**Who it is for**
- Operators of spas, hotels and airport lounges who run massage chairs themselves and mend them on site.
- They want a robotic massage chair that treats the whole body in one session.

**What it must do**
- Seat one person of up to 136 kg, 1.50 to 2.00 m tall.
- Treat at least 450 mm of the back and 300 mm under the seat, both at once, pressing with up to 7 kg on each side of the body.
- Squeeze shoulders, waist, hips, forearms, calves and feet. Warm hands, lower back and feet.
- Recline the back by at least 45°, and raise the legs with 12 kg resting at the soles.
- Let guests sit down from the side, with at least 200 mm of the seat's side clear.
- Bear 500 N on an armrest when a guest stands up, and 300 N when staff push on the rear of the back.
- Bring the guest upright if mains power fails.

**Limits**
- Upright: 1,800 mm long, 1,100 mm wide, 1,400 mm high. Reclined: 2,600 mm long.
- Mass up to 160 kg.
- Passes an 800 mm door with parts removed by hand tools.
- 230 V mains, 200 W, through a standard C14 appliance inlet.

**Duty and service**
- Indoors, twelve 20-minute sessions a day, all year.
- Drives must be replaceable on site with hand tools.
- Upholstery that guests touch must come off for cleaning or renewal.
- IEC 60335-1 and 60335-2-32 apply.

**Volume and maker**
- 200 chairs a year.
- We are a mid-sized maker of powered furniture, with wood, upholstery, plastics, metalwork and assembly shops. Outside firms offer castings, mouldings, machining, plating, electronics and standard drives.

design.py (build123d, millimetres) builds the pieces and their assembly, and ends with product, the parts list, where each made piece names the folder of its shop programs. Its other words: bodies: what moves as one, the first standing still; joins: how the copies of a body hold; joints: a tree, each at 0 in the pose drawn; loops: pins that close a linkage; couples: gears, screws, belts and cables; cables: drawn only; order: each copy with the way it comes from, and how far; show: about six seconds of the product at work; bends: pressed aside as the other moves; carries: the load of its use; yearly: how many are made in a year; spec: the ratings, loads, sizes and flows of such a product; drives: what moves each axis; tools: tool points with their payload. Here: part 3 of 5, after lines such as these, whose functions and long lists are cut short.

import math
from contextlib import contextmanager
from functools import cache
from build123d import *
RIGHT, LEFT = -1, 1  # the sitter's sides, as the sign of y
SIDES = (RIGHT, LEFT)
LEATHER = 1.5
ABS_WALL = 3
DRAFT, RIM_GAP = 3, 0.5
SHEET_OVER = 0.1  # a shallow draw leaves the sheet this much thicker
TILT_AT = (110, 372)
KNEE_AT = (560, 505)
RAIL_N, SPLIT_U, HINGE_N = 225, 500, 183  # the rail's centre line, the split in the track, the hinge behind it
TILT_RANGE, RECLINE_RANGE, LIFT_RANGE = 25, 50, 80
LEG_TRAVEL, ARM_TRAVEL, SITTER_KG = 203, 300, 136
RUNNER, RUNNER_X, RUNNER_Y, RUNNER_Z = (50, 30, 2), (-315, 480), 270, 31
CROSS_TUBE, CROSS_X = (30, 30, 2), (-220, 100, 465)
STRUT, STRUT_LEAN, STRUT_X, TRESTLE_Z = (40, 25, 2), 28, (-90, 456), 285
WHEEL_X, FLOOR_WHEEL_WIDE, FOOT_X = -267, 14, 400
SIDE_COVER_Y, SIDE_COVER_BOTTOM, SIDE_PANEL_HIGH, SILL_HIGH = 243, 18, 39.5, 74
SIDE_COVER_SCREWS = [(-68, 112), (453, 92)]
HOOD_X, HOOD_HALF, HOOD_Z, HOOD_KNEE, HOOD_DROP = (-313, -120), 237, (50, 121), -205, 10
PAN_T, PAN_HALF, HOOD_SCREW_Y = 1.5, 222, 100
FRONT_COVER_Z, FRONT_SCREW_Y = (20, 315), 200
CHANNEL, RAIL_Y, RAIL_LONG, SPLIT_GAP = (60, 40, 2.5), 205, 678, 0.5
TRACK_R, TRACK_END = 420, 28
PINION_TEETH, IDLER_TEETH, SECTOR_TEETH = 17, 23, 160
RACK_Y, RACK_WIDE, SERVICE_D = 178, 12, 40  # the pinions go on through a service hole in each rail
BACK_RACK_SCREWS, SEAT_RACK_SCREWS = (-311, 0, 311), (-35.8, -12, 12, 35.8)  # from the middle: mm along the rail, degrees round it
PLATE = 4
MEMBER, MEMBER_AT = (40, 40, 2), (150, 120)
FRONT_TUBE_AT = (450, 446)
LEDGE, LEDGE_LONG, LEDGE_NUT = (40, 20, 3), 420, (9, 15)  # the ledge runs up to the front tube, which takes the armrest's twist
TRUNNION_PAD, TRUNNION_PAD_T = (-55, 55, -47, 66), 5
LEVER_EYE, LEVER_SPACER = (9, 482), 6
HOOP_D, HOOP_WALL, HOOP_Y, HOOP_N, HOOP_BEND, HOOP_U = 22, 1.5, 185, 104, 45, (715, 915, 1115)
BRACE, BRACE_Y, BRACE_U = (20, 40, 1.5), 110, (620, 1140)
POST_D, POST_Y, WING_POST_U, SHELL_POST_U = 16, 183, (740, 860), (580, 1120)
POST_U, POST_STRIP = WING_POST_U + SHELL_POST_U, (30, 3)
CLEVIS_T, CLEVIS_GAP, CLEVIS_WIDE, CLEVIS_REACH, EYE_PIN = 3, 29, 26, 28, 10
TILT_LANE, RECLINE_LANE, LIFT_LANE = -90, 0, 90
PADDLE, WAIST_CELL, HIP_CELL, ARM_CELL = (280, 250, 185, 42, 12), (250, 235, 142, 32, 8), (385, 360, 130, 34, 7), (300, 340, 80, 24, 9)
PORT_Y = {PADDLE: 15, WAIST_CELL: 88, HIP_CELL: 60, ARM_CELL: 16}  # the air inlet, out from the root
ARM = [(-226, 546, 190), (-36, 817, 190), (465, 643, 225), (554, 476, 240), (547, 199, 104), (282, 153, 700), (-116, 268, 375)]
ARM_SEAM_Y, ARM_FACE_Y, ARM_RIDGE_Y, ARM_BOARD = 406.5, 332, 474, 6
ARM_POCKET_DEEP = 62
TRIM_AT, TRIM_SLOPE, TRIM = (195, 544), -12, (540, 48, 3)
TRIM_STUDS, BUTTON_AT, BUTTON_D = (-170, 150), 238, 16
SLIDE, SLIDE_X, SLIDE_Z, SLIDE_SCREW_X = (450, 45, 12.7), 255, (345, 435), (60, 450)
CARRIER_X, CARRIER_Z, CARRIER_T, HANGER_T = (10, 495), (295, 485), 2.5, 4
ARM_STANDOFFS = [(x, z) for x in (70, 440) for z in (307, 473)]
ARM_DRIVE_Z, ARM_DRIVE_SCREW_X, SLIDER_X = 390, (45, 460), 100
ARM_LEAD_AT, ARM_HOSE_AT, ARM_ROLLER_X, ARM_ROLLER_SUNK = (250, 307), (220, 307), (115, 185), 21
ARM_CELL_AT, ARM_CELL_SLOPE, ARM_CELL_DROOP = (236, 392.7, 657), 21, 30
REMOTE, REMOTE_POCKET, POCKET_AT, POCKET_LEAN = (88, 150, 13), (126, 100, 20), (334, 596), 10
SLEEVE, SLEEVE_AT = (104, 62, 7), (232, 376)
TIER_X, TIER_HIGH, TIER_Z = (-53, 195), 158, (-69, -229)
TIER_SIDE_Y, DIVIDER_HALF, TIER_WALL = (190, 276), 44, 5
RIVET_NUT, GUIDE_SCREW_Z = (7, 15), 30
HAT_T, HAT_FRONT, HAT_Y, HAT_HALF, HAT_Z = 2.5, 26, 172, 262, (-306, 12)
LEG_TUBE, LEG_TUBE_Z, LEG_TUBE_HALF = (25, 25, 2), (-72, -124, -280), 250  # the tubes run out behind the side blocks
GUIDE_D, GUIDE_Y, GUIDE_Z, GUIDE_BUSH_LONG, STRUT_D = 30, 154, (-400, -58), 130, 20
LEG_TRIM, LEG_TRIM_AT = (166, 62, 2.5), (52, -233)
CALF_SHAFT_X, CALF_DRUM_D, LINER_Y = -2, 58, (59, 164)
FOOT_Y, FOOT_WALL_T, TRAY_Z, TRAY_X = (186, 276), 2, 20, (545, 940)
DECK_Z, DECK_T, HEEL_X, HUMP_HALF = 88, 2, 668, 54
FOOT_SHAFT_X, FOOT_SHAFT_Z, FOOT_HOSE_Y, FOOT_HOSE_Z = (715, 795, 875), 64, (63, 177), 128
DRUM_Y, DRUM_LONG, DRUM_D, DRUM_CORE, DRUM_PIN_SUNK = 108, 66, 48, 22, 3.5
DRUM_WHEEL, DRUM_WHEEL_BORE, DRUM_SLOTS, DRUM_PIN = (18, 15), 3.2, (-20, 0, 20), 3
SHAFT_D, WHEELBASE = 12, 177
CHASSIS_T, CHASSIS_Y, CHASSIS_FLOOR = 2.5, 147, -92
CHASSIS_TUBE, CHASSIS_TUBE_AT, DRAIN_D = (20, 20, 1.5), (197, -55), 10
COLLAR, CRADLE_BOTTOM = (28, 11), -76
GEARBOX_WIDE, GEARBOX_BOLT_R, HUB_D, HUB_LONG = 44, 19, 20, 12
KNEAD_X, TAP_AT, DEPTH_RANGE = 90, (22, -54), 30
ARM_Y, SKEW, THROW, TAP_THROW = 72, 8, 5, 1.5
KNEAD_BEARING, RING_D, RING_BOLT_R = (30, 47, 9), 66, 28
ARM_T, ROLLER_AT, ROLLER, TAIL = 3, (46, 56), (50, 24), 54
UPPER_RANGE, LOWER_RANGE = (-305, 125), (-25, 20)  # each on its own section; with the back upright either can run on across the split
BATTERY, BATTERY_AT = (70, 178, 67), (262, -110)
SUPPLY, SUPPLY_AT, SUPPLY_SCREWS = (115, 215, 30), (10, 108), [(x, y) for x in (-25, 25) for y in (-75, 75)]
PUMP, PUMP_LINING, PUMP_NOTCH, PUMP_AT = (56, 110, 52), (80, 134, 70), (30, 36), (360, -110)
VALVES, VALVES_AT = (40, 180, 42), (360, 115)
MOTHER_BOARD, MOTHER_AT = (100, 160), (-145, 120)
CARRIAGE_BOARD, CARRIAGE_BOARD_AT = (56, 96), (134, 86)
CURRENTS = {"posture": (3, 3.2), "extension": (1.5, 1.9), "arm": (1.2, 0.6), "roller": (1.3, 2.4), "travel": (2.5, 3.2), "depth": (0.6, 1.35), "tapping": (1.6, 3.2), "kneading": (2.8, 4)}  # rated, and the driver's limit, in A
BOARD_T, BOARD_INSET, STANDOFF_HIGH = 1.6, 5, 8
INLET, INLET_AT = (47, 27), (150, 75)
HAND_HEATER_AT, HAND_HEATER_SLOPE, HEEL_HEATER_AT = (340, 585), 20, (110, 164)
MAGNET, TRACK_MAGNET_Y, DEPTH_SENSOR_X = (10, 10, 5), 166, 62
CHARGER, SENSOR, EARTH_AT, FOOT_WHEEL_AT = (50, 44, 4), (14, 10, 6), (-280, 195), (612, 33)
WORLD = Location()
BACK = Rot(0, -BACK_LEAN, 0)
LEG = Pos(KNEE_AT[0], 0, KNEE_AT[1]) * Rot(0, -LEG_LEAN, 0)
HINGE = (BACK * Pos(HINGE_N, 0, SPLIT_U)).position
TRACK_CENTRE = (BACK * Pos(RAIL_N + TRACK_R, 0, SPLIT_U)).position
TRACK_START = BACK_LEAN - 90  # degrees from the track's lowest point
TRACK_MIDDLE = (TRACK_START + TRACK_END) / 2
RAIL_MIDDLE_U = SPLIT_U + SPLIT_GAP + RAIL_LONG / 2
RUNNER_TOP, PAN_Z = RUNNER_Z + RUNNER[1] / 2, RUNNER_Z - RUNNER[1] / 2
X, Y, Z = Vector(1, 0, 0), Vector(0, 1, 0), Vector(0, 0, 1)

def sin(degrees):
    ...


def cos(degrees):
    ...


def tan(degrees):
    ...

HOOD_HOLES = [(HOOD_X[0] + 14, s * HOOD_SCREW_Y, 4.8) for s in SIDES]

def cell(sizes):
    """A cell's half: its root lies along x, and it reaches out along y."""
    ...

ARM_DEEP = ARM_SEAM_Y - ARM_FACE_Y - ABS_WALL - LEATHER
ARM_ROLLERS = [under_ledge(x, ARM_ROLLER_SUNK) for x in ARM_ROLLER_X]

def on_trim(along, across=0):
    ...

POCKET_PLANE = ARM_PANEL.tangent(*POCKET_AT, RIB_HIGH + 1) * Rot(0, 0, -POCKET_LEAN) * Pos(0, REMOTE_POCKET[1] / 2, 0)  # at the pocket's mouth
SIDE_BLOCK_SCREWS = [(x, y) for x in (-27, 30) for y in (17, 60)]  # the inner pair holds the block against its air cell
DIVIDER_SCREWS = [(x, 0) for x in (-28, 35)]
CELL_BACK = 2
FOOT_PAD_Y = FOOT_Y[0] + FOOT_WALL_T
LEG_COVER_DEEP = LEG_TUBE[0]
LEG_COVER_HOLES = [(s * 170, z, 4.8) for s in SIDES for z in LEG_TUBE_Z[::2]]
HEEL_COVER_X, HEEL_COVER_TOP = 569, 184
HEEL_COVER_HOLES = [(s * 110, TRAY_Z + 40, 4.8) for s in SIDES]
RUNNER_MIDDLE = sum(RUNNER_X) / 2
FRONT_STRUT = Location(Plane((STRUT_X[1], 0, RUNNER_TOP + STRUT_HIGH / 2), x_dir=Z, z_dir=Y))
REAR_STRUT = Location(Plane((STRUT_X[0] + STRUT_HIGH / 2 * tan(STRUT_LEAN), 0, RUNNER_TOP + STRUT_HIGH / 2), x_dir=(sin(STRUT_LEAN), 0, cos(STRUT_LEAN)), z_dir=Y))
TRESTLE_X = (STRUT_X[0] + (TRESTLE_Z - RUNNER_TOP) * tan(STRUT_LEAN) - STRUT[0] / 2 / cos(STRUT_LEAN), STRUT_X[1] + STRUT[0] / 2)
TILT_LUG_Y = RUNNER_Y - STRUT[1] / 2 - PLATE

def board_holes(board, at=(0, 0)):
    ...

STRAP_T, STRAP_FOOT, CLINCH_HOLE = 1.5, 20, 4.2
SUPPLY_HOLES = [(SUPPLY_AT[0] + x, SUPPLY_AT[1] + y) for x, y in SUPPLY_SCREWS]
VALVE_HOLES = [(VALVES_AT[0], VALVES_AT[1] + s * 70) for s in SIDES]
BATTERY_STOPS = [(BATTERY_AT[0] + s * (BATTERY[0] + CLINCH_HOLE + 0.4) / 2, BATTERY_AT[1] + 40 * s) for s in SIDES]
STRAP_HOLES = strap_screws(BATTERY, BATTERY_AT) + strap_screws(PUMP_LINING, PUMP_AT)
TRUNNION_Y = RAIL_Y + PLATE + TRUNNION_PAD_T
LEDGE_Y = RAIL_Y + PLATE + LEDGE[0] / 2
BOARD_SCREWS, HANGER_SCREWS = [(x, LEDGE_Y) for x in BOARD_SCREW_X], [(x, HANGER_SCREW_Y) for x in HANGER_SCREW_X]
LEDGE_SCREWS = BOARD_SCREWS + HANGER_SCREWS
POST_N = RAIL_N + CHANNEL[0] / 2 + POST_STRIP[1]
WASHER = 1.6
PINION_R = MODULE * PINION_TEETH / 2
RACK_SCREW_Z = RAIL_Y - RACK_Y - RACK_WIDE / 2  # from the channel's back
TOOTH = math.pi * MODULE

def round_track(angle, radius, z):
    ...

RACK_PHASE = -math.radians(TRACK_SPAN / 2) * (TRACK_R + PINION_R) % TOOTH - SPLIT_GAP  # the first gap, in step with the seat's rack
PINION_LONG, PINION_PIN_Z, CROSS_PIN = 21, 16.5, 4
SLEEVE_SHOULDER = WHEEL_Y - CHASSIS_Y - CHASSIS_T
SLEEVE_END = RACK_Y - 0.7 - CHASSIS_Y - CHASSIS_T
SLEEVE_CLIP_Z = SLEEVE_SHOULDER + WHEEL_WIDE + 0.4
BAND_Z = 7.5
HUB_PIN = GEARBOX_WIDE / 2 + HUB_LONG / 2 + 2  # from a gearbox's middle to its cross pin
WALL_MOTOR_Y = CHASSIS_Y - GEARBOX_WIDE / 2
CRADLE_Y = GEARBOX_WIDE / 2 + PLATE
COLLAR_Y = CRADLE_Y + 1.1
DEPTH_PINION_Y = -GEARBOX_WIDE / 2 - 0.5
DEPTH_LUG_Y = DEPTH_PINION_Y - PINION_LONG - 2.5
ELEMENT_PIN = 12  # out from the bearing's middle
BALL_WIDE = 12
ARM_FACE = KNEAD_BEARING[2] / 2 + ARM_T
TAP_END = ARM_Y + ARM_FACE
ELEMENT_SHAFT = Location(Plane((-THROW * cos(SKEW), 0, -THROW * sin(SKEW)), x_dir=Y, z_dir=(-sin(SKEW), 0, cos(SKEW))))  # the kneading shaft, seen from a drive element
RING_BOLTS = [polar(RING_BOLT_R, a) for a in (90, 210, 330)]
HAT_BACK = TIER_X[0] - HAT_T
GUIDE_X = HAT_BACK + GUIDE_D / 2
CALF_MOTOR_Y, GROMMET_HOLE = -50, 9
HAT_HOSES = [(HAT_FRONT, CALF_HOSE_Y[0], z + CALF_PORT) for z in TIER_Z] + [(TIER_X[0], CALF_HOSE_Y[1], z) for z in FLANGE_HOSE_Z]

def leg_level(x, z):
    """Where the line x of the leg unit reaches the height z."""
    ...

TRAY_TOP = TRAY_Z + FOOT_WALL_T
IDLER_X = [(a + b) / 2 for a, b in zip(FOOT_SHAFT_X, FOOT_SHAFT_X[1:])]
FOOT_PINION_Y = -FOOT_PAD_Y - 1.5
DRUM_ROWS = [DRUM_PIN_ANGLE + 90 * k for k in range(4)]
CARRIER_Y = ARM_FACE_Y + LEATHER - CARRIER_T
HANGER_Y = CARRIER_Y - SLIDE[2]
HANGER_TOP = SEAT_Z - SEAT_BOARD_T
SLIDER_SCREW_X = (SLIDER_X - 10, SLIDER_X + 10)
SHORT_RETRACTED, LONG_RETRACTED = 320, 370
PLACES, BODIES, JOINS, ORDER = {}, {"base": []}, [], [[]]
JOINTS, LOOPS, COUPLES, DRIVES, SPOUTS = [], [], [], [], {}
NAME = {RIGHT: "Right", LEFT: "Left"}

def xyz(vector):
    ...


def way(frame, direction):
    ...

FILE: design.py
def spot(frame, *point):
    return xyz((frame * Pos(*point)).position)


def at(frame, origin, z, x=None):
    """A place in frame, with the piece's z (and x) along these ways."""
    z = Vector(z).normalized()
    return frame * Location(Plane(origin, x_dir=x or (X - z * z.X if abs(z.X) < 0.9 else Y - z * z.Y), z_dir=z))


def upright(frame, y, thick=0):
    """For an outline drawn in x and z, whose thickness ends at y on the right side and begins there on the left."""
    return at(frame, (0, y + thick * (y > 0), 0), -Y, X)


def copy_of(piece, body, place, **joins):
    PLACES.setdefault(piece, []).append(place)
    name = f"{piece}-{len(PLACES[piece])}"
    BODIES.setdefault(body, []).append(name)
    JOINS.extend([name, other, kind] for kind, others in joins.items() for other in ([others] if isinstance(others, str) else others))
    return name


def step(names, come, travel):
    """come: the way that they come from, or a list of moves from their place outward."""
    how = {"path": [xyz(move) for move in come]} if isinstance(come, list) else {"from": xyz(Vector(come).normalized()), "travel": travel}
    ORDER[-1].append({"put": names, **how})


def put(piece, body, place, come=None, travel=120, **joins):
    """Adds a copy, which comes from its own +z unless come says otherwise."""
    name = copy_of(piece, body, place, **joins)
    step([name], come or way(place, Z), travel)
    return name


def put_all(piece, body, places, come=None, travel=80, **joins):
    """Copies that come the same way, in one step."""
    names = [copy_of(piece, body, place, **joins) for place in places]
    step(names, come or way(places[0], Z), travel)
    return names


@contextmanager
def group(name, come, travel):
    """What is put inside it is built aside, and then goes in as one."""
    ORDER.append([])
    yield
    steps = ORDER.pop()
    ORDER[-1].append({"group": name, "steps": steps})
    step(["@" + name], come, travel)


def joint(name, kind, on, moves, place, axis, limits=None, **more):
    JOINTS.append({"name": name, "type": kind, "on": on, "moves": moves, "at": xyz(place), "axis": xyz(axis), **({"range": limits} if limits else {}), **more})


def drive(name, motor, rated, kind, speed, locks=True):
    """Its peak is what the current limit lets through."""
    amps, limit = CURRENTS[kind]
    brake = locks  # no brake of its own: the worm or the lead screw locks itself
    peak = round(rated * limit / amps, 1)
    DRIVES.append({"joint": name, "by": list(motor), "rated": min(rated, peak), "peak": peak, "speed": speed, "brake": brake})  # the armrests' limit lies below their motors' rating, to lessen the squeeze on a trapped hand; whether that is enough has to be measured


def weld_clevis(body, frame, eye, out, on):
    return put("Clevis", body, at(frame, Vector(eye) - Vector(out) * CLEVIS_REACH, out, Y), weld=on)


def pin_eye(body, eye, side, out):
    """A bolt from that side through a clevis and an eye; bolt and nut are brought there from out."""
    ear = Y * side * (CLEVIS_GAP / 2 + CLEVIS_T)
    put("Clevis bolt", body, at(WORLD, eye + ear, Y * side), [Y * side * 52, *out])
    put("Lock nut M10", body, at(WORLD, eye - ear, Y * -side), [Y * side * -17, *out])


def actuator(kind, name, retracted, stroke, rear, front, bodies, motor_side, come, travel=200):
    """A linear actuator between two pins; bodies: what the rear and the front pin are on."""
    along = (front - rear).normalized()
    case, rod = name + " actuator", name + " rod"
    place = at(WORLD, rear, along, (Y * motor_side).cross(along))
    pair = [copy_of(kind + " case", case, place), copy_of(kind + " rod", rod, place * Pos(Z * (front - rear).length))]
    step(pair, come, travel)
    out = (front - rear).length - retracted
    joint(case, "hinge", bodies[0], case, rear, -Y, [-20, 20])
    joint(rod, "slide", case, rod, rear, along, [round(-out, 1), round(stroke - out, 1)])
    LOOPS.append({"between": [rod, bodies[1]], "at": xyz(front), "axis": [0, 1, 0]})
    return pair


def gear_motor(kind, body, shaft_body, place, come, travel=120, turn=0):
    pair = [copy_of(kind + " motor", body, place), copy_of(kind + " motor hub", shaft_body, place * Rot(0, 0, turn))]
    step(pair, come, travel)
    return pair


def motor_screws(body, place, side, plate):
    put_all("Screw M5x12", body, [at(place, (s * GEARBOX_BOLT_R, 0, side * (GEARBOX_WIDE / 2 + plate)), Z * side) for s in SIDES], travel=14)


def cross_pin(body, place, z, holds, piece="Cross pin"):
    """Through a hub and its shaft, along the x of place."""
    put(piece, body, at(place, (0, 0, z), X, Y), travel=34, press=holds)


def pivot(body, place):
    """A shoulder screw whose thread starts at place, through a bush, into the other plate."""
    return put("Pivot screw", body, place, travel=24)


# ---- Base frame and what stands on its floor pan

TILT_EYE = Vector(CROSS_X[0], TILT_LANE, RUNNER_TOP + CLEVIS_REACH)


def build_base():
    runners = {}
    runners[RIGHT] = put("Base runner", "base", Pos(RUNNER_MIDDLE, -RUNNER_Y, RUNNER_Z))
    tubes = put_all("Base cross tube", "base", [Pos(x, 0, RUNNER_Z) * Rot(0, 0, 90) for x in CROSS_X], weld=runners[RIGHT])
    runners[LEFT] = put("Base runner", "base", Pos(RUNNER_MIDDLE, RUNNER_Y, RUNNER_Z), Y, weld=tubes)
    weld_clevis("base", WORLD, TILT_EYE, Z, tubes[0])
    for s in SIDES:
        side = Pos(0, s * RUNNER_Y, 0)
        put("Wheel spacer", "base", at(side, (WHEEL_X, -s * RUNNER[0] / 2, RUNNER_Z), Y * s), weld=runners[s])
        put("Foot spacer", "base", side * Pos(FOOT_X, 0, PAN_Z), weld=runners[s])
        struts = [put(piece, "base", side * place, Z, weld=runners[s]) for piece, place in (("Front strut", FRONT_STRUT), ("Rear strut", REAR_STRUT))]
        top = put("Trestle top", "base", at(side, (sum(TRESTLE_X) / 2, 0, TRESTLE_Z), -Y, X), Z, weld=struts)
        put("Tilt lug", "base", upright(WORLD, s * TILT_LUG_Y, PLATE), Y * -s, weld=top)
    pan = put("Floor pan", "base", WORLD, -Z, weld=tubes)  # spot welded
    for s in SIDES:
        put("Flanged bush", "base", at(WORLD, (TILT_AT[0], s * TILT_LUG_Y, TILT_AT[1]), Y * -s), press=f"Tilt lug-{1 + (s > 0)}")
        put("Rubber foot", "base", Pos(FOOT_X, s * RUNNER_Y, 0), -Z)
        put("Lock nut M8", "base", Pos(FOOT_X, s * RUNNER_Y, RUNNER_TOP), travel=30)
        outer = RUNNER_Y + RUNNER[0] / 2
        put("Floor wheel", "base", at(WORLD, (WHEEL_X, s * outer, RUNNER_Z), Y * s))
        put("Wheel bolt", "base", at(WORLD, (WHEEL_X, s * (outer + FLOOR_WHEEL_WIDE), RUNNER_Z), Y * s))
        put("Lock nut M8", "base", at(WORLD, (WHEEL_X, s * (outer - RUNNER[0]), RUNNER_Z), Y * -s), travel=30)
    put("Mains inlet", "base", at(WORLD, (HOOD_X[0], *INLET_AT), -X, Y), snap=pan)
    under = [at(WORLD, (x, y, PAN_Z - PAN_T), -Z) for x, y in SUPPLY_HOLES + VALVE_HOLES]
    put("Power supply", "base", Pos(*SUPPLY_AT, PAN_Z))
    put("Valve bank", "base", Pos(*VALVES_AT, PAN_Z))
    put_all("Screw M4x6", "base", under)
    fit_board("Mother board", "base", Pos(0, 0, PAN_Z - PAN_T), MOTHER_BOARD, MOTHER_AT, pan)
    put("Screw M4x10", "base", at(WORLD, (*EARTH_AT, PAN_Z - PAN_T), -Z))  # the earth stud, on a masked spot of the pan
    put("Earth nut", "base", Pos(*EARTH_AT, PAN_Z))
    put_all("Board standoff", "base", [Pos(x, y, PAN_Z - PAN_T) for x, y in BATTERY_STOPS], -Z, press=pan)
    put("Battery", "base", Pos(*BATTERY_AT, PAN_Z))
    put("Battery strap", "base", Pos(*BATTERY_AT, PAN_Z) * Rot(0, 0, 90))
    put("Air pump", "base", Pos(*PUMP_AT, PAN_Z))
    put("Pump cover", "base", Pos(*PUMP_AT, PAN_Z) * Rot(0, 0, 90), glue=put("Pump lining", "base", Pos(*PUMP_AT, PAN_Z)))
    put_all("Short tapping screw", "base", [Pos(x, y, PAN_Z + STRAP_T) for x, y in STRAP_HOLES], travel=130)

def fit_board(piece, body, underside, size, middle, sheet):
    holes = board_holes(size, middle)
    put_all("Board standoff", body, [underside * Pos(x, y, 0) for x, y in holes], way(underside, -Z), press=sheet)
    put(piece, body, underside * Pos(*middle, STANDOFF_HIGH))
    put_all("Screw M3x6", body, [underside * Pos(x, y, STANDOFF_HIGH + BOARD_T) for x, y in holes])


# ---- A roller carriage

CHORD_HALF = math.degrees(math.asin(WHEELBASE / 2 / TRACK_R))
UPPER = at(BACK, (RAIL_N, 0, RAIL_MIDDLE_U), X, Z)
LOWER = at(WORLD, TRACK_CENTRE - Z * TRACK_R, (sin(CHORD_HALF), 0, cos(CHORD_HALF)), (-cos(CHORD_HALF), 0, sin(CHORD_HALF)))
PINION_STEP = 360 / PINION_TEETH
MAGNET_OUT = (CHANNEL[0] + MAGNET[0]) / 2  # from a rail's centre line: one stands behind the left rail at each end of a carriage's range
DEPTH_SENSOR_Y = PLATE / 2 - CRADLE_Y
SENSOR_SEATS = [((0, -CHASSIS_Y - CHASSIS_T, -MAGNET_OUT), -Y, X), ((DEPTH_SENSOR_X, DEPTH_SENSOR_Y, CHASSIS_FLOOR), Z, X)]  # for the track's ends, and for the rollers' depth
CARRIAGE_CLAMP = (105, 70, CHASSIS_FLOOR - CHASSIS_T)
LOWER_CLAMP, UPPER_CLAMP = Pos(MEMBER_AT[0], -140, MEMBER_AT[1] + MEMBER[1] / 2), at(BACK, (HOOP_N - HOOP_D / 2, BRACE_Y, 835), X, Z)


def pinion_phase(teeth_past_gap, lean=0):
    """How the travel shaft is turned, so that its pinions' teeth lie in the racks' gaps and its pins along the track."""
    return 180 + lean + (teeth_past_gap % 1 + round(PINION_TEETH / 4 - teeth_past_gap % 1 - lean / PINION_STEP)) * PINION_STEP


def build_carriage(name, frame, phase):
    body, travel, depth, cradle, knead, tap = (f"{name} {part}" for part in ("carriage", "travel shaft", "depth shaft", "cradle", "kneading", "tapping"))
    across = way(frame, Y)
    with group(name + " chassis", way(frame, Z), 150):
        chassis = put("Carriage chassis", body, frame)
        seats = [at(frame, (x, s * (CHASSIS_Y + CHASSIS_T), 0), Y * s) for x in (0, WHEELBASE) for s in SIDES]
        sleeves = [put("Wheel sleeve", body, seat, weld=chassis) for seat in seats]
        tube = put("Chassis cross tube", body, frame * Pos(CHASSIS_TUBE_AT[0], 0, CHASSIS_TUBE_AT[1]) * Rot(0, 0, 90), way(frame, X), weld=chassis)
        lug = put("Depth lug", body, upright(frame, DEPTH_LUG_Y), way(frame, Z), weld=tube)  # held on a mandrel through the sleeves while it is welded
    put("Flanged bush", body, at(frame, (WHEELBASE, DEPTH_LUG_Y, 0), Y), travel=40, press=lug)
    for seat, sleeve in zip(seats[:2], sleeves):
        put("Shaft bush", body, seat * Pos(0, 0, SLEEVE_END - 12), press=sleeve)
    fit_board("Carriage board", body, frame * Pos(0, 0, CHASSIS_FLOOR - CHASSIS_T), CARRIAGE_BOARD, CARRIAGE_BOARD_AT, chassis)
    put("Harness clamp", body, at(frame, CARRIAGE_CLAMP, -Z), glue=chassis)
    for seat in SENSOR_SEATS:
        put("Hall sensor", body, at(frame, *seat), glue=chassis)
    travel_seat, depth_seat = at(frame, (0, WALL_MOTOR_Y, 0), -Y, X), at(frame, (WHEELBASE, -WALL_MOTOR_Y, 0), Y, -X)
    travel_axis, depth_axis = at(frame, (0, 0, 0), Y, Z) * Rot(0, 0, phase), at(frame, (WHEELBASE, 0, 0), Y, X)
    travel_motor = gear_motor("Travel", body, travel, travel_seat, way(frame, Z), turn=90 - phase)
    motor_screws(body, travel_seat, -1, CHASSIS_T)

    knead_seat, tap_seat = at(frame, (KNEAD_X, 0, 0), -Y, X), at(frame, (TAP_AT[0], 0, TAP_AT[1]), -Y, -X)
    knead_axis, tap_axis = at(frame, (KNEAD_X, 0, 0), Y, Z), at(frame, (TAP_AT[0], 0, TAP_AT[1]), Y, -Z)
    with group(name + " roller drive", way(frame, Z), 200):
        plates = [put("Cradle plate", cradle, upright(frame, -GEARBOX_WIDE / 2), -across)]
        knead_motor = gear_motor("Kneading", cradle, knead, knead_seat, across, turn=90)
        tap_motor = gear_motor("Tapping", cradle, tap, tap_seat, across, turn=90)
        plates.append(put("Cradle plate", cradle, upright(frame, GEARBOX_WIDE / 2, PLATE), across))
        for s, plate in zip(SIDES, plates):
            put("Flanged bush", cradle, at(frame, (0, s * CRADLE_Y, 0), Y * s), press=plate)
            for seat in (knead_seat, tap_seat):
                motor_screws(cradle, seat, -s, PLATE)
        put("Magnet", cradle, at(frame, (DEPTH_SENSOR_X, DEPTH_SENSOR_Y, CRADLE_BOTTOM), -Z), glue=plates[0])
        knead_shaft = put("Kneading shaft", knead, knead_axis, travel=200)
        cross_pin(knead, knead_axis, -HUB_PIN, [knead_shaft, knead_motor[1]])
        tap_shaft = put("Tapping shaft", tap, tap_axis, travel=200)
        cross_pin(tap, tap_axis, -HUB_PIN, [tap_shaft, tap_motor[1]])
        for s in SIDES:
            build_arm(f"{name} {NAME[-s].lower()}", frame, s, knead, tap, knead_shaft)

    depth_motor = gear_motor("Depth", body, depth, depth_seat, way(frame, Z))
    motor_screws(body, depth_seat, -1, CHASSIS_T)
    depth_pinion = put("Pinion", depth, at(frame, (WHEELBASE, DEPTH_PINION_Y, 0), -Y, X), way(frame, X))
    shaft = put("Depth shaft", depth, depth_axis, -across, 160)
    cross_pin(depth, depth_axis, HUB_PIN - WALL_MOTOR_Y, [shaft, depth_motor[1]])
    cross_pin(depth, depth_axis, DEPTH_PINION_Y - PINION_PIN_Z, [shaft, depth_pinion])

    collars = put_all("Shaft collar", travel, [at(frame, (0, s * COLLAR_Y, 0), Y * s, -Z) for s in SIDES], way(frame, -X))
    shaft = put("Travel shaft", travel, travel_axis, travel=420)
    JOINS.extend([collar, shaft, "clamp"] for collar in collars)
    cross_pin(travel, travel_axis, WALL_MOTOR_Y - HUB_PIN, [shaft, travel_motor[1]])
    for seat, sleeve in zip(seats, sleeves):
        put("Guide wheel", body, seat * Pos(0, 0, SLEEVE_SHOULDER + 0.2))
        ORDER[-1].append({"put": [copy_of("Rubber band", body, seat * Pos(0, 0, SLEEVE_SHOULDER + 0.2 + BAND_Z))], "in_place": "opened"})
        put("Wheel circlip", body, seat * Pos(0, 0, SLEEVE_CLIP_Z + 0.05), snap=sleeve)

    joint(travel, "hinge", body, travel, frame.position, across)
    joint(name + " depth", "hinge", body, cradle, frame.position, -across, [0, DEPTH_RANGE])
    joint(depth, "hinge", body, depth, depth_axis.position, across)
    held = dict.fromkeys((name + " depth", name + " travel", "tilt", "recline"), 0)  # kneading and tapping run in any pose, with these held by their worms
    joint(knead, "hinge", cradle, knead, knead_axis.position, across, after=held)
    joint(tap, "hinge", cradle, tap, tap_axis.position, across, after=held)
    COUPLES.append({"follows": depth, "drive": name + " depth", "ratio": SECTOR_TEETH / PINION_TEETH, "between": [depth_pinion, plates[0]]})
    drive(name + " depth", depth_motor, round(0.9 * 2.5 * SECTOR_TEETH / PINION_TEETH), "depth", 10)
    drive(knead, knead_motor, 8, "kneading", 240)
    drive(tap, tap_motor, 0.5, "tapping", 2700, locks=False)
    return travel_motor, shaft, travel_axis


def fit_pinions(name, frame, shaft, axis):
    """Once the carriage stands in its track."""
    for s in SIDES:
        pinion = put("Pinion", name + " travel shaft", at(axis, (0, 0, s * RACK_Y), Z * s, X))
        moves = [way(axis, X * 24), way(frame, (-30, 0, 15)), way(frame, Y * s * -60), way(frame, Z * 150)]
        put("Cross pin", name + " travel shaft", at(axis, (0, 0, s * (RACK_Y + PINION_PIN_Z)), X, Y), moves, press=[shaft, pinion])
    return pinion


def build_arm(name, frame, s, knead, tap, knead_shaft):
    """A drive element with its bearing, arm and two rollers, and the link to the tapping shaft."""
    arm, link = name + " arm", name + " link"
    element = at(frame, (KNEAD_X + THROW, s * ARM_Y, 0), (sin(SKEW), s * cos(SKEW), 0), (cos(SKEW), -s * sin(SKEW), 0))
    seat = element * Rot(0, 0, 90 + 90 * s)
    out, half = way(seat, Z), KNEAD_BEARING[2] / 2
    with group(name + " arm", way(frame, Y * s), 60):
        ring = put("Bearing ring", arm, seat)
        inner = copy_of("Kneading bearing inner ring", knead, seat * Pos(0, 0, -half))
        step([copy_of("Kneading bearing outer ring", arm, seat * Pos(0, 0, -half), press=ring), inner], out, 30)
        plate = put("Massage arm", arm, seat * Pos(0, 0, half))
        put_all("Screw M4x10", arm, [seat * Pos(x, y, ARM_FACE) for x, y in RING_BOLTS])
        eccentric = put("Drive element", knead, element, press=inner)
        put("Element circlip", knead, seat * Pos(0, 0, -half - 1.55), -out, snap=eccentric)
        for end in SIDES:
            axle, roller = at(seat, (end * ROLLER_AT[0], ROLLER_AT[1], half), -Z), f"{name} roller {1 + (end > 0)}"
            wheel = put("Massage roller", roller, axle * Pos(0, 0, 0.5))
            put("Roller axle", arm, axle, travel=40)
            put("Lock nut M6", arm, axle * Pos(0, 0, -ARM_T) * Rot(180, 0, 0))
            joint(roller, "hinge", arm, roller, axle.position, out)
    put("Long cross pin", knead, at(element * ELEMENT_SHAFT, (0, 0, ELEMENT_PIN), X * s, Y), way(frame, Z), travel=40, press=[knead_shaft, eccentric])
    tail, crank = seat * Pos(0, -TAIL, ARM_FACE + BALL_WIDE / 2), at(frame, (TAP_AT[0], s * (TAP_END + BALL_WIDE / 2), TAP_AT[1] - TAP_THROW), Y * s)
    along = (tail.position - crank.position).normalized()
    rod = at(WORLD, crank.position, along.cross(way(frame, Z * -s)), along)
    step([copy_of("Ball link", link, rod), copy_of("Link ball", arm, tail), copy_of("Link ball", tap, crank)], way(frame, Y * s), 40)
    for owner, ball in ((arm, tail), (tap, crank)):
        put("Screw M5x25" if owner == arm else "Screw M5x20", owner, ball * Pos(0, 0, BALL_WIDE / 2), travel=30)  # the one in the shaft is set with threadlocker
    put("Lock nut M5", arm, seat * Pos(0, -TAIL, half) * Rot(180, 0, 0), travel=12)
    joint(arm, "hinge", knead, arm, seat.position, out)
    joint(link, "ball", arm, link, tail.position, along, {"tilt": [-25, 25], "lean": [-25, 25], "turn": [-15, 15]})
    LOOPS.append({"between": [link, tap], "at": xyz(crank.position), "type": "ball"})


# ---- Seat frame with the lower carriage, and back frame with the upper

MEMBER_EYE = MEMBER[0] / 2 + CLEVIS_REACH
SEAT_EYES = {lane: Vector(MEMBER_AT[0] + side * MEMBER_EYE, lane, MEMBER_AT[1]) for lane, side in ((TILT_LANE, -1), (RECLINE_LANE, -1), (LIFT_LANE, 1))}
RACK_SCREW_OUT = CHANNEL[0] / 2


def build_seat_frame():
    arc = {s: at(WORLD, TRACK_CENTRE + Y * s * RAIL_Y, Y * -s, (sin(TRACK_MIDDLE), 0, -cos(TRACK_MIDDLE))) for s in SIDES}
    plates = [put("Seat plate", "seat", upright(WORLD, -RAIL_Y))]
    member = put("Seat member", "seat", Pos(MEMBER_AT[0], 0, MEMBER_AT[1]) * Rot(0, 0, 90), Y, weld=plates)
    front = put("Frame cross tube", "seat", Pos(FRONT_TUBE_AT[0], 0, FRONT_TUBE_AT[1]) * Rot(0, 0, 90), Y, weld=plates)
    plates.append(put("Seat plate", "seat", upright(WORLD, RAIL_Y, PLATE), Y, weld=[member, front]))
    for lane, eye in SEAT_EYES.items():
        weld_clevis("seat", WORLD, eye, X * math.copysign(1, eye.X - MEMBER_AT[0]), member)
    for s, plate in zip(SIDES, plates):
        put("Seat rail", "seat", arc[s], weld=plate)
        pad = put("Trunnion pad", "seat", upright(WORLD, s * (RAIL_Y + PLATE), TRUNNION_PAD_T) * Pos(*TILT_AT), Y * s, weld=plate)
        put("Trunnion", "seat", at(WORLD, (TILT_AT[0], s * TRUNNION_Y, TILT_AT[1]), Y * s), weld=pad)
        put("Seat ledge", "seat", Pos(SLIDE_X, s * LEDGE_Y, HANGER_TOP - HANGER_T - LEDGE[1] / 2) * Rot(0, 0, 90 - 90 * s), weld=plate)
        put("Knee lug", "seat", upright(WORLD, s * KNEE_LUG_Y, PLATE), X, weld=front)
    put("Harness clamp", "seat", LOWER_CLAMP, travel=30, glue=member)
    for k, s in enumerate(SIDES):
        put_all("Ledge rivet nut", "seat", [at(WORLD, (x, s * y, HANGER_TOP - HANGER_T), -Z) for x, y in LEDGE_SCREWS], Z, 30, crimp=f"Seat ledge-{k + 1}")  # upset behind the wall
        put("Flanged bush", "seat", at(WORLD, (KNEE_AT[0], s * (KNEE_LUG_Y + PLATE), KNEE_AT[1]), Y * s), travel=20, press=f"Knee lug-{k + 1}")
        put("Seat rack", "seat", arc[s] * Pos(0, 0, RACK_SCREW_Z - RACK_WIDE / 2))
        for angle in SEAT_RACK_SCREWS:
            place, inward = round_track(angle, TRACK_R + RACK_SCREW_OUT, RACK_SCREW_Z)
            put("Rack screw", "seat", at(arc[s], place, -inward), travel=20)
    sensor = Vector(spot(LOWER, 0, 0, -MAGNET_OUT)) - TRACK_CENTRE
    for end in LOWER_RANGE:
        out = sensor.rotate(Axis.Y, -end).normalized()
        put("Magnet", "seat", at(WORLD, TRACK_CENTRE + out * (TRACK_R + MAGNET_OUT) + Y * TRACK_MAGNET_Y, Y, out), out, 20, glue="Seat rail-2")


KNEE_LUG_Y = HAT_Y - HAT_T - 1 - PLATE
LEVER_Y = RAIL_Y + LEVER_SPACER
LEVER_TUBE_U = LEVER_EYE[1] + MEMBER_EYE


def build_back_frame():
    rails = [put("Back rail", "back", at(BACK, (RAIL_N, -RAIL_Y, RAIL_MIDDLE_U), Y, -Z))]
    top = put("Frame cross tube", "back", BACK * Pos(RAIL_N, 0, RAIL_MIDDLE_U + RAIL_LONG / 2 + CROSS_TUBE[0] / 2) * Rot(0, 0, 90), weld=rails)
    rails.append(put("Back rail", "back", at(BACK, (RAIL_N, RAIL_Y, RAIL_MIDDLE_U), -Y, Z), Y, weld=top))
    hoops = put_all("Back hoop", "back", [at(BACK, (0, 0, u), -Z, Y) for u in HOOP_U], way(BACK, -X), weld=rails)
    braces = put_all("Back brace", "back", [at(BACK, (HOOP_N - HOOP_D / 2 - BRACE[1] / 2, s * BRACE_Y, sum(BRACE_U) / 2), X, Z) for s in SIDES], way(BACK, -X), weld=hoops)
    levers = []
    for s, rail in zip(SIDES, rails):
        strip = put("Post strip", "back", at(BACK, (POST_N - POST_STRIP[1], s * POST_Y, 0), X, Z), weld=rail)
        put_all("Bolster post", "back", [at(BACK, (POST_N, s * POST_Y, u), X) for u in POST_U], weld=strip)
        spacer = put("Lever spacer", "back", upright(BACK, s * RAIL_Y, LEVER_SPACER), Y * s, weld=rail)
        levers.append(put("Lever plate", "back", upright(BACK, s * LEVER_Y, PLATE), Y * s, weld=spacer))
    tube = put("Lever tube", "back", BACK * Pos(LEVER_EYE[0], 0, LEVER_TUBE_U) * Rot(0, 0, 90), way(BACK, -X), weld=levers)
    weld_clevis("back", BACK, (LEVER_EYE[0], RECLINE_LANE, LEVER_EYE[1]), -Z, tube)
    put("Harness clamp", "back", UPPER_CLAMP, travel=30, glue=braces[1])
    for s, lever in zip(SIDES, levers):
        put("Flanged bush", "back", at(BACK, (HINGE_N, s * LEVER_Y, SPLIT_U), Y * -s), press=lever)
        put("Back rack", "back", at(BACK, (RAIL_N - PINION_R, s * (RACK_Y + RACK_WIDE / 2) - RACK_WIDE / 2, SPLIT_U + SPLIT_GAP), Y, Z), Y * -s)
        put_all("Rack screw", "back", [at(BACK, (RAIL_N - RACK_SCREW_OUT, s * (RAIL_Y - RACK_SCREW_Z), RAIL_MIDDLE_U + u), -X) for u in BACK_RACK_SCREWS], travel=20)
    put_all("Magnet", "back", [at(BACK, (RAIL_N - MAGNET_OUT, TRACK_MAGNET_Y, RAIL_MIDDLE_U + end), Y) for end in UPPER_RANGE], way(BACK, -X), 20, glue=rails[1])


def posture_torque(name):
    """6 kN at the shortest lever arm of the joint's range. Each rod's threaded eye sets where its end switch stops the joint."""
    return round(0.9 * 6 * {"tilt": 244, "recline": 126, "lift": 57}[name])


def build_frames():
    lever, tilt_eye, recline_eye, lift_eye = Vector(spot(BACK, LEVER_EYE[0], RECLINE_LANE, LEVER_EYE[1])), *SEAT_EYES.values()
    with group("seat frame", Z, 600):
        build_seat_frame()
        with group("lower carriage", way(BACK, Z), 400):
            motor, *shaft = build_carriage("lower", LOWER, pinion_phase(math.radians(TRACK_MIDDLE) * (TRACK_R + PINION_R) / TOOTH, CHORD_HALF))
        ORDER[-1][-1]["turn"] = {"at": xyz(TRACK_CENTRE), "axis": [0, -1, 0], "angle": TRACK_START - 8}
        pinion = fit_pinions("lower", LOWER, *shaft)
        drive("tilt", actuator("Short actuator", "tilt", SHORT_RETRACTED, 150, TILT_EYE, tilt_eye, ("base", "seat"), RIGHT, -X), posture_torque("tilt"), "posture", 1.1)
        pin_eye("seat", tilt_eye, RIGHT, [Z * -100])
        drive("recline", actuator("Short actuator", "recline", SHORT_RETRACTED, 150, recline_eye, lever, ("seat", "back"), LEFT, -X), posture_torque("recline"), "posture", 1.7)
        pin_eye("seat", recline_eye, LEFT, [Z * -100])
        drive("leg lift", actuator("Long actuator", "lift", LONG_RETRACTED, 200, lift_eye, Vector(spot(LEG, *LIFT_EYE)), ("seat", "leg"), LEFT, X), posture_torque("lift"), "posture", 2.1)
        pin_eye("seat", lift_eye, RIGHT, [Z * -100])
    joint("lower travel", "hinge", "seat", "lower carriage", TRACK_CENTRE, -Y, list(LOWER_RANGE))
    COUPLES.append({"follows": "lower travel shaft", "drive": "lower travel", "ratio": -(TRACK_R + PINION_R) / PINION_R, "between": [pinion, "Seat rack-1"]})
    drive("lower travel", motor, round(0.9 * 10 * (TRACK_R + PINION_R) / PINION_R), "travel", 5.5)
    for s in SIDES:
        pivot("seat", at(WORLD, (TILT_AT[0], s * (TILT_LUG_Y - 1), TILT_AT[1]), Y * s))
    pin_eye("base", TILT_EYE, LEFT, [Z * 60, X * -250])
    joint("tilt", "hinge", "base", "seat", (TILT_AT[0], 0, TILT_AT[1]), -Y, [0, TILT_RANGE])

    with group("back frame", way(BACK, Z), 300):
        build_back_frame()
        with group("upper carriage", way(BACK, -Z), 600):
            motor, *shaft = build_carriage("upper", UPPER, pinion_phase((RAIL_LONG / 2 - RACK_PHASE) / TOOTH))
        pinion = fit_pinions("upper", UPPER, *shaft)
    joint("upper travel", "slide", "back", "upper carriage", UPPER.position, way(BACK, Z), list(UPPER_RANGE))
    COUPLES.append({"follows": "upper travel shaft", "drive": "upper travel", "ratio": math.degrees(1 / PINION_R), "between": [pinion, "Back rack-1"]})
    drive("upper travel", motor, round(0.9 * 10000 / PINION_R), "travel", 40)
    for s in SIDES:
        hinge = at(WORLD, HINGE + Y * s * (RAIL_Y + PLATE), Y * s)
        put("Hinge shim", "seat", hinge, way(BACK, -X), 40)  # one ring a side is drawn; more are added until the rails are in line, with 0.1 to 0.3 of play
        put("Hinge screw", "seat", hinge, travel=26)
        put("Lock nut M10", "seat", at(WORLD, HINGE + Y * s * RAIL_Y, Y * -s), travel=20)
    pin_eye("back", lever, RIGHT, [X * -200])
    joint("recline", "hinge", "seat", "back", HINGE, -Y, [0, RECLINE_RANGE])


# ---- Leg unit

LIFT_EYE = Vector(HAT_BACK - LEG_TUBE[0] - CLEVIS_REACH, LIFT_LANE, LEG_TUBE_Z[1])
EXTEND_EYE = Vector(HAT_BACK + CLEVIS_REACH, 0, LEG_TUBE_Z[0])
FOOT_EYE = leg_level(EXTEND_EYE.X, TRAY_TOP + CLEVIS_REACH)
EXTEND_RETRACTED = round((FOOT_EYE - Vector(spot(LEG, *EXTEND_EYE))).length - 2)


def build_drum(name, piece, d, body, place, come):
    with group(name, come, 120):
        drum = put(piece, body, place)
        for k, angle in enumerate(DRUM_ROWS):
            row = place * Rot(0, 0, angle) * Pos(d / 2 - DRUM_PIN_SUNK, 0, 0)
            put_all("Drum wheel", body, [row * Pos(0, 0, z) for z in (DRUM_SLOTS[1:2] if k % 2 else DRUM_SLOTS[::2])], way(row, X), 30)
            put("Drum pin", body, row, press=drum)
    return drum


def fit_roller_shaft(piece, body, axis, drums, hub=None, hub_at=0):
    shaft = put(piece, body, axis, -Y, 420)
    for s, drum in zip(SIDES, drums):
        cross_pin(body, axis, s * DRUM_Y, [shaft, drum])
    if hub:
        cross_pin(body, axis, hub_at, [shaft, hub])
    return shaft


def fit_cell(back, front, body, frame, y, side, on):
    """An air cell on a wall at y, which swells toward side."""
    wall = at(frame, (0, y + CELL_BACK * (side > 0), 0), -Y, X)
    sheet = put(back, body, wall, Y * side, 40, glue=on)
    put(f"{NAME[side]} {front}", body, wall * Pos(0, 0, CELL_BACK * (side < 0)), Y * side, 36, sew=sheet)  # coated cloth, welded airtight


def cover_block(name, place, screws):
    core = put(name + " core", "leg", place)
    put_all("Rivet nut", "leg", [place * Pos(x, y, 0) for x, y in screws], way(place, -Z), crimp=core)  # upset behind the wall
    return put(name + " cover", "leg", place, glue=core, travel=260)


def build_leg_frame():
    hat = put("Leg plate", "leg", LEG)
    tubes = put_all("Leg cross tube", "leg", [at(LEG, (HAT_BACK - LEG_TUBE[0] / 2, 0, z), -X, Y) for z in LEG_TUBE_Z], weld=hat)
    guides = put_all("Guide tube", "leg", [LEG * Pos(GUIDE_X, s * GUIDE_Y, GUIDE_Z[0]) for s in SIDES], way(LEG, -Z), 400, weld=tubes)
    weld_clevis("leg", LEG, LIFT_EYE, -X, tubes[1])
    put("Clevis", "leg", at(LEG, EXTEND_EYE - X * CLEVIS_REACH, X, Y), way(LEG, Z), weld=tubes[0])
    seat = at(LEG, (CALF_SHAFT_X, CALF_MOTOR_Y, TIER_Z[1]), Y, Z)
    put("Calf motor plate", "leg", seat * Pos(0, 0, GEARBOX_WIDE / 2), way(LEG, -X), weld=hat)
    for s, guide in zip(SIDES, guides):
        put("Guide bush", "leg", LEG * Pos(GUIDE_X, s * GUIDE_Y, GUIDE_Z[0]), way(LEG, -Z), 150, press=guide)
        keeper = at(LEG, (GUIDE_X + GUIDE_D / 2, s * GUIDE_Y, GUIDE_Z[0] + GUIDE_SCREW_Z), X)
        put("Washer M5", "leg", keeper)
        put("Screw M5x6", "leg", keeper * Pos(0, 0, WASHER))
        put_all("Hose grommet", "leg", [at(LEG, (x - HAT_T, s * y, z), -X) for x, y, z in HAT_HOSES], travel=10, press=hat)
        put("Flanged bush", "leg", at(LEG, (CALF_SHAFT_X, s * HAT_Y, TIER_Z[1]), Y * s), press=hat)
    motor = gear_motor("Roller", "leg", "calf rollers", seat, [Y * -14, way(LEG, Z * -250)], turn=90)
    motor_screws("leg", seat, 1, 3)
    dividers = []
    for k, z in enumerate(TIER_Z):
        with group(f"divider {k + 1}", way(LEG, X), 60):
            dividers.append(cover_block("Divider", at(LEG, (HAT_FRONT, 0, z), X, Z), DIVIDER_SCREWS))
        put_all("Screw M5x16", "leg", [at(LEG, (HAT_FRONT - HAT_T, 0, z + x), -X) for x, _ in DIVIDER_SCREWS])
    top = Vector(spot(LEG, *EXTEND_EYE))
    drive("leg extension", actuator("Leg actuator", "extension", EXTEND_RETRACTED, 210, top, FOOT_EYE, ("leg", "foot"), LEFT, way(LEG, -Z), 400), 750, "extension", 15)
    pin_eye("leg", top, RIGHT, [way(LEG, Z * 120)])
    axis = at(LEG, (CALF_SHAFT_X, 0, TIER_Z[1]), Y, -X)
    drums = [build_drum(f"{NAME[s].lower()} calf drum", "Calf drum", CALF_DRUM_D, "calf rollers", axis * Pos(0, 0, s * DRUM_Y), way(LEG, X)) for s in SIDES]
    fit_roller_shaft("Calf shaft", "calf rollers", axis, drums, motor[1], CALF_MOTOR_Y + HUB_PIN)
    joint("calf rollers", "hinge", "leg", "calf rollers", axis.position, Y)
    drive("calf rollers", motor, 4, "roller", 180)
    return hat, dividers


def dress_tiers(hat, dividers):
    forward = way(LEG, X)
    for s in SIDES:
        front = at(LEG, (HAT_FRONT, 0, 0) if s < 0 else (HAT_FRONT, sum(LINER_Y), 0), X, Z)
        put("Calf liner", "leg", front, glue=hat)
        put("Knee binding", "leg", at(LEG, (HAT_FRONT, 0 if s < 0 else DIVIDER_HALF + TIER_SIDE_Y[0], 0), X, Z), glue=hat)  # on hook-and-loop tape
    for k, z in enumerate(TIER_Z):
        tier = LEG * Pos(0, 0, z)
        for s in SIDES:
            fit_cell("Calf cell back", "calf cell", "leg", tier, s * DIVIDER_HALF, s, dividers[k])
            with group(f"{NAME[s].lower()} block {k + 1}", forward, 260):
                cover = cover_block(NAME[s] + " tier", at(tier, (TIER_X[0], s * TIER_SIDE_Y[0], 0), X, Z), [(x, -s * y) for x, y in SIDE_BLOCK_SCREWS])
                fit_cell("Calf cell back", "calf cell", "leg", tier, s * TIER_SIDE_Y[0], -s, cover)
                if k:
                    badge = at(LEG, (LEG_TRIM_AT[0], s * TIER_SIDE_Y[1], LEG_TRIM_AT[1]), Y * s, X)
                    inlay = put("Calf inlay", "leg", badge * Pos(0, 0, LEG_TRIM[2]), glue=put("Calf trim", "leg", badge, glue=cover))
                    put("Calf badge", "leg", badge * Pos(-36, 0, LEG_TRIM[2] + 1.5), glue=inlay)
            put_all("Screw M5x16", "leg", [at(tier, (HAT_BACK, s * (TIER_SIDE_Y[0] + y), x), -X) for x, y in SIDE_BLOCK_SCREWS])


def build_foot_box():
    pan = put("Foot tray", "foot", WORLD)
    put_all("Foot strut", "foot", [upright(WORLD, s * GUIDE_Y) for s in SIDES], Z, weld=pan)
    weld_clevis("foot", WORLD, FOOT_EYE, Z, pan)
    seat = at(WORLD, (FOOT_SHAFT_X[1], 0, FOOT_SHAFT_Z), -Y, -X)
    put("Foot motor plate", "foot", at(WORLD, (FOOT_SHAFT_X[1], -GEARBOX_WIDE / 2, FOOT_SHAFT_Z), -Y, X), Z, weld=pan)
    walls = [put("Foot wall", "foot", upright(WORLD, s * FOOT_Y[0], FOOT_WALL_T), Y * s, weld=pan) for s in SIDES]
    deck = put("Foot deck", "foot", WORLD, weld=[pan, *walls])
    for s, wall in zip(SIDES, walls):
        put_all("Flanged bush", "foot", [at(WORLD, (x, s * FOOT_PAD_Y, FOOT_SHAFT_Z), Y * s) for x in FOOT_SHAFT_X], press=wall)
        put_all("Hose grommet", "foot", [at(WORLD, (HEEL_X - DECK_T, s * y, FOOT_HOSE_Z), -X) for y in FOOT_HOSE_Y], travel=10, press=deck)
    shafts = [f"foot rollers {k + 1}" for k in range(len(FOOT_SHAFT_X))]
    motor = gear_motor("Roller", "foot", shafts[1], seat, [Y * 14, Z * 150], turn=90)
    motor_screws("foot", seat, 1, 3)
    idlers, pinions = [], []
    for k, x in enumerate(IDLER_X):
        stud = at(WORLD, (x, -FOOT_PAD_Y, FOOT_SHAFT_Z), -Y, Z)
        idlers.append(put("Idler", f"foot idler {k + 1}", stud * Pos(0, 0, 0.2)))
        put("Idler axle", "foot", stud)
        put("Lock nut M6", "foot", at(WORLD, (x, -FOOT_Y[0], FOOT_SHAFT_Z), Y), [Y * 70, Z * 150])
        joint(f"foot idler {k + 1}", "hinge", "foot", f"foot idler {k + 1}", stud.position, Y)
    for k, (x, body) in enumerate(zip(FOOT_SHAFT_X, shafts)):
        axis = at(WORLD, (x, 0, FOOT_SHAFT_Z), Y, Z)
        drums = [build_drum(f"{NAME[s].lower()} foot drum {k + 1}", "Foot drum", DRUM_D, body, axis * Pos(0, 0, s * DRUM_Y), Z) for s in SIDES]
        shaft = fit_roller_shaft("Foot shaft", body, axis, drums, motor[1] * (k == 1), -HUB_PIN)
        put("Shaft clip", body, at(WORLD, (x, FOOT_PAD_Y + 1.225, FOOT_SHAFT_Z), Y, -Z), Z, snap=shaft)
        pinions.append(put("Pinion", body, at(axis, (0, 0, FOOT_PINION_Y), -Z, X)))
        cross_pin(body, axis, FOOT_PINION_Y - PINION_PIN_Z, [shaft, pinions[-1]])
        joint(body, "hinge", "foot", body, axis.position, Y)
    for k, idler in enumerate(idlers):
        body = f"foot idler {k + 1}"
        COUPLES.append({"follows": body, "drive": shafts[1], "ratio": -PINION_TEETH / IDLER_TEETH, "between": [idler, pinions[1]]})
        COUPLES.append({"follows": shafts[2 * k], "drive": body, "ratio": -IDLER_TEETH / PINION_TEETH, "between": [pinions[2 * k], idler]})
    drive(shafts[1], motor, 4, "roller", 180)
    for s in SIDES:
        stud = at(WORLD, (FOOT_WHEEL_AT[0], s * FOOT_Y[0], FOOT_WHEEL_AT[1]), Y * -s)
        put("Foot wheel", "foot", stud * Pos(0, 0, 0.25), -Z)
        put("Idler axle", "foot", stud, [Y * -s * 24, X * -35, way(LEG, Z * 500)])
        put("Lock nut M6", "foot", stud * Pos(0, 0, -FOOT_WALL_T) * Rot(180, 0, 0))
        put("Heater", "foot", at(WORLD, (HEEL_X - DECK_T, s * HEEL_HEATER_AT[0], HEEL_HEATER_AT[1]), -X, Z), [X * -10, Z * 150], glue=deck)

    # The side pads and the hump are on hook-and-loop tape, and lift off the gears and the motor; the toe pad is on tape too
    toe = at(WORLD, (TRAY_X[1], 0, 0), X, Y)
    put("Toe cover", "foot", toe, glue=put("Toe foam", "foot", toe, glue=pan))
    for s, wall in zip(SIDES, walls):
        side = upright(WORLD, s * FOOT_PAD_Y)
        put(NAME[s] + " foot cover", "foot", side, Y * s, glue=put(NAME[s] + " foot foam", "foot", side, Y * s, glue=wall))
        put("Sole pad", "foot", Pos(0, 0 if s > 0 else -HUMP_HALF - FOOT_Y[0], DECK_Z), glue=deck)
    hump = put("Foot hump cover", "foot", Pos(0, 0, DECK_Z), glue=put("Foot hump foam", "foot", Pos(0, 0, DECK_Z), glue=deck), travel=170)
    for s, wall in zip(SIDES, walls):
        for y, side, on in ((s * FOOT_Y[0], -s, wall), (s * HUMP_HALF, s, hump)):
            fit_cell("Foot cell back", "foot cell", "foot", WORLD, y, side, on)


def build_leg_unit():
    with group("leg unit", (1, 0, 0.2), 500):
        dress_tiers(*build_leg_frame())
        with group("foot box", way(LEG, -Z), 450):
            build_foot_box()
        joint("leg extension", "slide", "leg", "foot", FOOT_EYE, way(LEG, -Z), [0, LEG_TRAVEL], after={"leg lift": 70})
        pin_eye("foot", FOOT_EYE, RIGHT, [Z * 40, X * -150])
        put("Leg rear cover", "leg", at(LEG, (HAT_BACK, 0, 0), -X, -Y))
        put_all("Tapping screw", "leg", [at(LEG, (HAT_BACK - LEG_COVER_DEEP - ABS_WALL - SHEET_OVER, y, z), -X) for y, z, _ in LEG_COVER_HOLES])
        put("Heel cover", "foot", at(WORLD, (HEEL_COVER_X, 0, 0), -X, -Y))
        put_all("Short tapping screw", "foot", [at(WORLD, (TRAY_X[0] - ABS_WALL, y, z), -X) for y, z, _ in HEEL_COVER_HOLES])
    for s in SIDES:
        put("Lock nut M10", "leg", at(WORLD, (KNEE_AT[0], s * HAT_Y, KNEE_AT[1]), Y * s), Z, 60)
        pivot("leg", at(WORLD, (KNEE_AT[0], s * (HAT_Y - HAT_T), KNEE_AT[1]), Y * -s))
    joint("leg lift", "hinge", "seat", "leg", (KNEE_AT[0], 0, KNEE_AT[1]), -Y, [0, LIFT_RANGE])
    pin_eye("leg", Vector(spot(LEG, *LIFT_EYE)), RIGHT, [Vector(-70, 0, 20), Z * 200])


# ---- Covers, armrests and cushions


def fit_base_covers():
    put("Rear hood", "base", Pos(0, 0, HOOD_Z[0]), travel=80)
    put_all("Short tapping screw", "base", [Pos(x, y, HOOD_Z[1] + ABS_WALL) for x, y, _ in HOOD_HOLES])
    for s in SIDES:
        put(NAME[s] + " base cover", "base", upright(WORLD, s * SIDE_COVER_Y), Y * s)
        put_all("Tapping screw", "base", [at(WORLD, (x, s * (SIDE_COVER_Y + SIDE_PANEL_HIGH + ABS_WALL), z), Y * s) for x, z in SIDE_COVER_SCREWS])


def fit_front_cover():
    front = CROSS_X[2] + CROSS_TUBE[0] / 2
    put("Front cover", "base", at(WORLD, (front, 0, 0), X, Y))
    put_all("Tapping screw", "base", [at(WORLD, (front + ABS_WALL, s * FRONT_SCREW_Y, RUNNER_Z), X) for s in SIDES])

def put_cell(name, sizes, body, place, on, come, turn):
    """Both halves of an air cell, and its spout, which points that way; its face swells along the z of place."""
    under, y = place * Rot(0, 180, 0), PORT_Y[sizes]
    spouts = SPOUTS.setdefault(name, [])
    spouts.append(under * Pos(0, y, cell(sizes).height(0, y) + LEATHER) * Rot(0, 0, turn))
    with group(f"{name.lower()} {len(spouts)}", come, 200):
        back = put(name + " back", body, under, sew=on)
        put("Air spout", body, spouts[-1], glue=back)
        return put(name + " face", body, place, sew=back)  # the halves are film-lined, and the seam is welded airtight under its stitching


def build_armrest(s):
    side, body = NAME[s], NAME[s].lower() + " armrest"
    out = Y * s
    with group(body, (0, s, 0.3), 200):
        carrier = put("Arm carrier", body, upright(WORLD, s * CARRIER_Y, CARRIER_T), out)
        put("Lead grommet", body, at(WORLD, (ARM_LEAD_AT[0], s * CARRIER_Y, ARM_LEAD_AT[1]), -out), press=carrier)
        put("Hose grommet", body, at(WORLD, (ARM_HOSE_AT[0], s * CARRIER_Y, ARM_HOSE_AT[1]), -out), press=carrier)
        for z in SLIDE_Z:
            place = at(WORLD, (SLIDE_X, s * HANGER_Y, z), out, X)
            step([copy_of("Slide rail", "seat", place), copy_of("Slide runner", body, place)], -out, 60)
        put_all("Screw M5x6", body, [at(WORLD, (x, s * (CARRIER_Y + CARRIER_T), z), out) for x in SLIDE_SCREW_X for z in SLIDE_Z])
        place = at(WORLD, (0, s * (CARRIER_Y + CARRIER_T), ARM_DRIVE_Z), out, X)
        motor = [copy_of("Arm drive case", body, place), copy_of("Arm drive slider", "seat", place)]
        step(motor, out, 100)
        put_all("Screw M5x12", body, [at(WORLD, (x, s * CARRIER_Y, ARM_DRIVE_Z), -out) for x in ARM_DRIVE_SCREW_X])
        put("Arm hanger", "seat", Pos(SLIDE_X, 0, 0) * Rot(0, 0, 90 * s), -out)
        put_all("Screw M5x8", "seat", [at(WORLD, (x, s * (HANGER_Y - HANGER_T), z), -out) for x in SLIDE_SCREW_X for z in SLIDE_Z])
        put_all("Screw M5x12", "seat", [at(WORLD, (x, s * (HANGER_Y - HANGER_T), ARM_DRIVE_Z), -out) for x in SLIDER_SCREW_X])
        seam = upright(WORLD, s * ARM_SEAM_Y)
        with group(body + " body", out, 120):
            shell = put(side + " arm shell", body, seam)
            cover = put(side + " arm cover", body, seam, -out, glue=shell)
            put("Heater", body, hand_heater(s), glue=shell)
            flap = at(WORLD, (ARM_CELL_AT[0], s * ARM_CELL_AT[1], ARM_CELL_AT[2]), Z) * Rot(0, ARM_CELL_SLOPE, 0) * Rot(0, 0, 90 + 90 * s) * Rot(-ARM_CELL_DROOP, 0, 0) * Rot(0, 180, 0)
            put_cell("Arm cell", ARM_CELL, body, flap, cover, -out, 90 - 90 * s)
            if s == LEFT:
                put("Phone sleeve", body, ARM_TOP, sew=cover)
                put("Phone charger", body, ARM_TOP * Pos(0, 0, -LEATHER - ABS_WALL) * Rot(180, 0, 0), Y, glue=shell)
        with group(body + " panel", out, 150):
            board = put("Arm board", body, upright(WORLD, s * ARM_SEAM_Y, ARM_BOARD))
            put_all("Arm standoff", body, [at(WORLD, (x, s * ARM_SEAM_Y, z), -out) for x, z in ARM_STANDOFFS])
            put_all("Screw M5x12", body, [at(WORLD, (x, s * (ARM_SEAM_Y + ARM_BOARD), z), out) for x, z in ARM_STANDOFFS])
            for k, (x, z) in enumerate(ARM_ROLLERS):
                axle, rollers = at(WORLD, (x, s * ARM_SEAM_Y, z), -out), f"{side.lower()} arm rollers {k + 1}"
                behind = axle * Pos(0, 0, -ARM_BOARD) * Rot(180, 0, 0)
                put("Washer M6", body, axle)
                put("Arm roller", rollers, axle * Pos(0, 0, WASHER + 0.5))
                put("Arm roller axle", body, axle * Pos(0, 0, WASHER))
                put("Washer M6", body, behind)
                put("Lock nut M6", body, behind * Pos(0, 0, WASHER))
                joint(rollers, "hinge", body, rollers, axle.position, Y)
            panel = put(side + " arm panel", body, seam, out, glue=put(side + " arm foam", body, seam, out, glue=board))
            quilt = put(side + " arm quilt", body, seam, out, glue=panel)
            trim = seam * Pos(*TRIM_AT, -s * (ARM_RIDGE_Y - ARM_SEAM_Y) - TRIM[2] * (s > 0)) * Rot(0, 0, TRIM_SLOPE)
            with group(body + " trim", out, 120):
                strip = put("Arm trim", body, trim, out)
                put_all("Trim post", body, [at(WORLD, (x, s * ARM_RIDGE_Y, z), -out) for x, z in map(on_trim, TRIM_STUDS)], solder=strip)
                put("Arm inlay", body, trim * Pos(0, 0, TRIM[2] if s < 0 else -5), out, glue=strip)
                x, z = on_trim(BUTTON_AT)
                put("Arm button", body, at(WORLD, (x, s * (ARM_RIDGE_Y + TRIM[2]), z), out))
                put("Button nut", body, at(WORLD, (x, s * ARM_RIDGE_Y, z), -out))
            put_all("Screw M5x16", body, [at(WORLD, (x, s * ARM_SEAM_Y, z), -out) for x, z in map(on_trim, TRIM_STUDS)])
            if s == RIGHT:
                put("Remote pocket", body, POCKET * Pos(0, 0, 2), sew=put("Pocket back", body, POCKET, glue=quilt))
        put_all("Screw M5x12", body, [at(WORLD, (x, s * CARRIER_Y, z), -out) for x, z in ARM_STANDOFFS], travel=14)
    put_all("Screw M6x16", "seat", [Pos(x, s * y, HANGER_TOP) for x, y in HANGER_SCREWS])
    joint(body, "slide", "seat", body, (SLIDE_X, s * CARRIER_Y, ARM_DRIVE_Z), -X, [0, ARM_TRAVEL])
    drive(body, motor, 300, "arm", 30)


def hand_heater(s):
    """Behind the floor of the armrest's pocket."""
    x, z = HAND_HEATER_AT
    return at(WORLD, (x, s * (ARM_SEAM_Y - ARM_DEEP + ARM_POCKET_DEEP), z), Y * s, (sin(HAND_HEATER_SLOPE), 0, cos(HAND_HEATER_SLOPE)))


def arm_top():
    """The plane of the left armrest's top, in the middle of the phone's sleeve."""
    rear, front = (Vector(x, 0, z) for x, z, _ in ARM[1:3])
    along = (front - rear).normalized()
    up = (along.cross(Y) - Y * tan(DRAFT)).normalized()
    root = rear + along * ((SLEEVE_AT[0] - rear.X) / along.X) + along.cross(Y) * LEATHER + Y * ARM_SEAM_Y
    return at(WORLD, root + along.cross(up) * ((ARM_SEAM_Y - SLEEVE_AT[1]) / cos(DRAFT)), up, along)


ARM_TOP = arm_top()
POCKET = upright(WORLD, -ARM_SEAM_Y) * POCKET_PLANE
HANDSET = POCKET * Pos(0, REMOTE[1] / 2 - REMOTE_POCKET[1] + 22, 2.1)
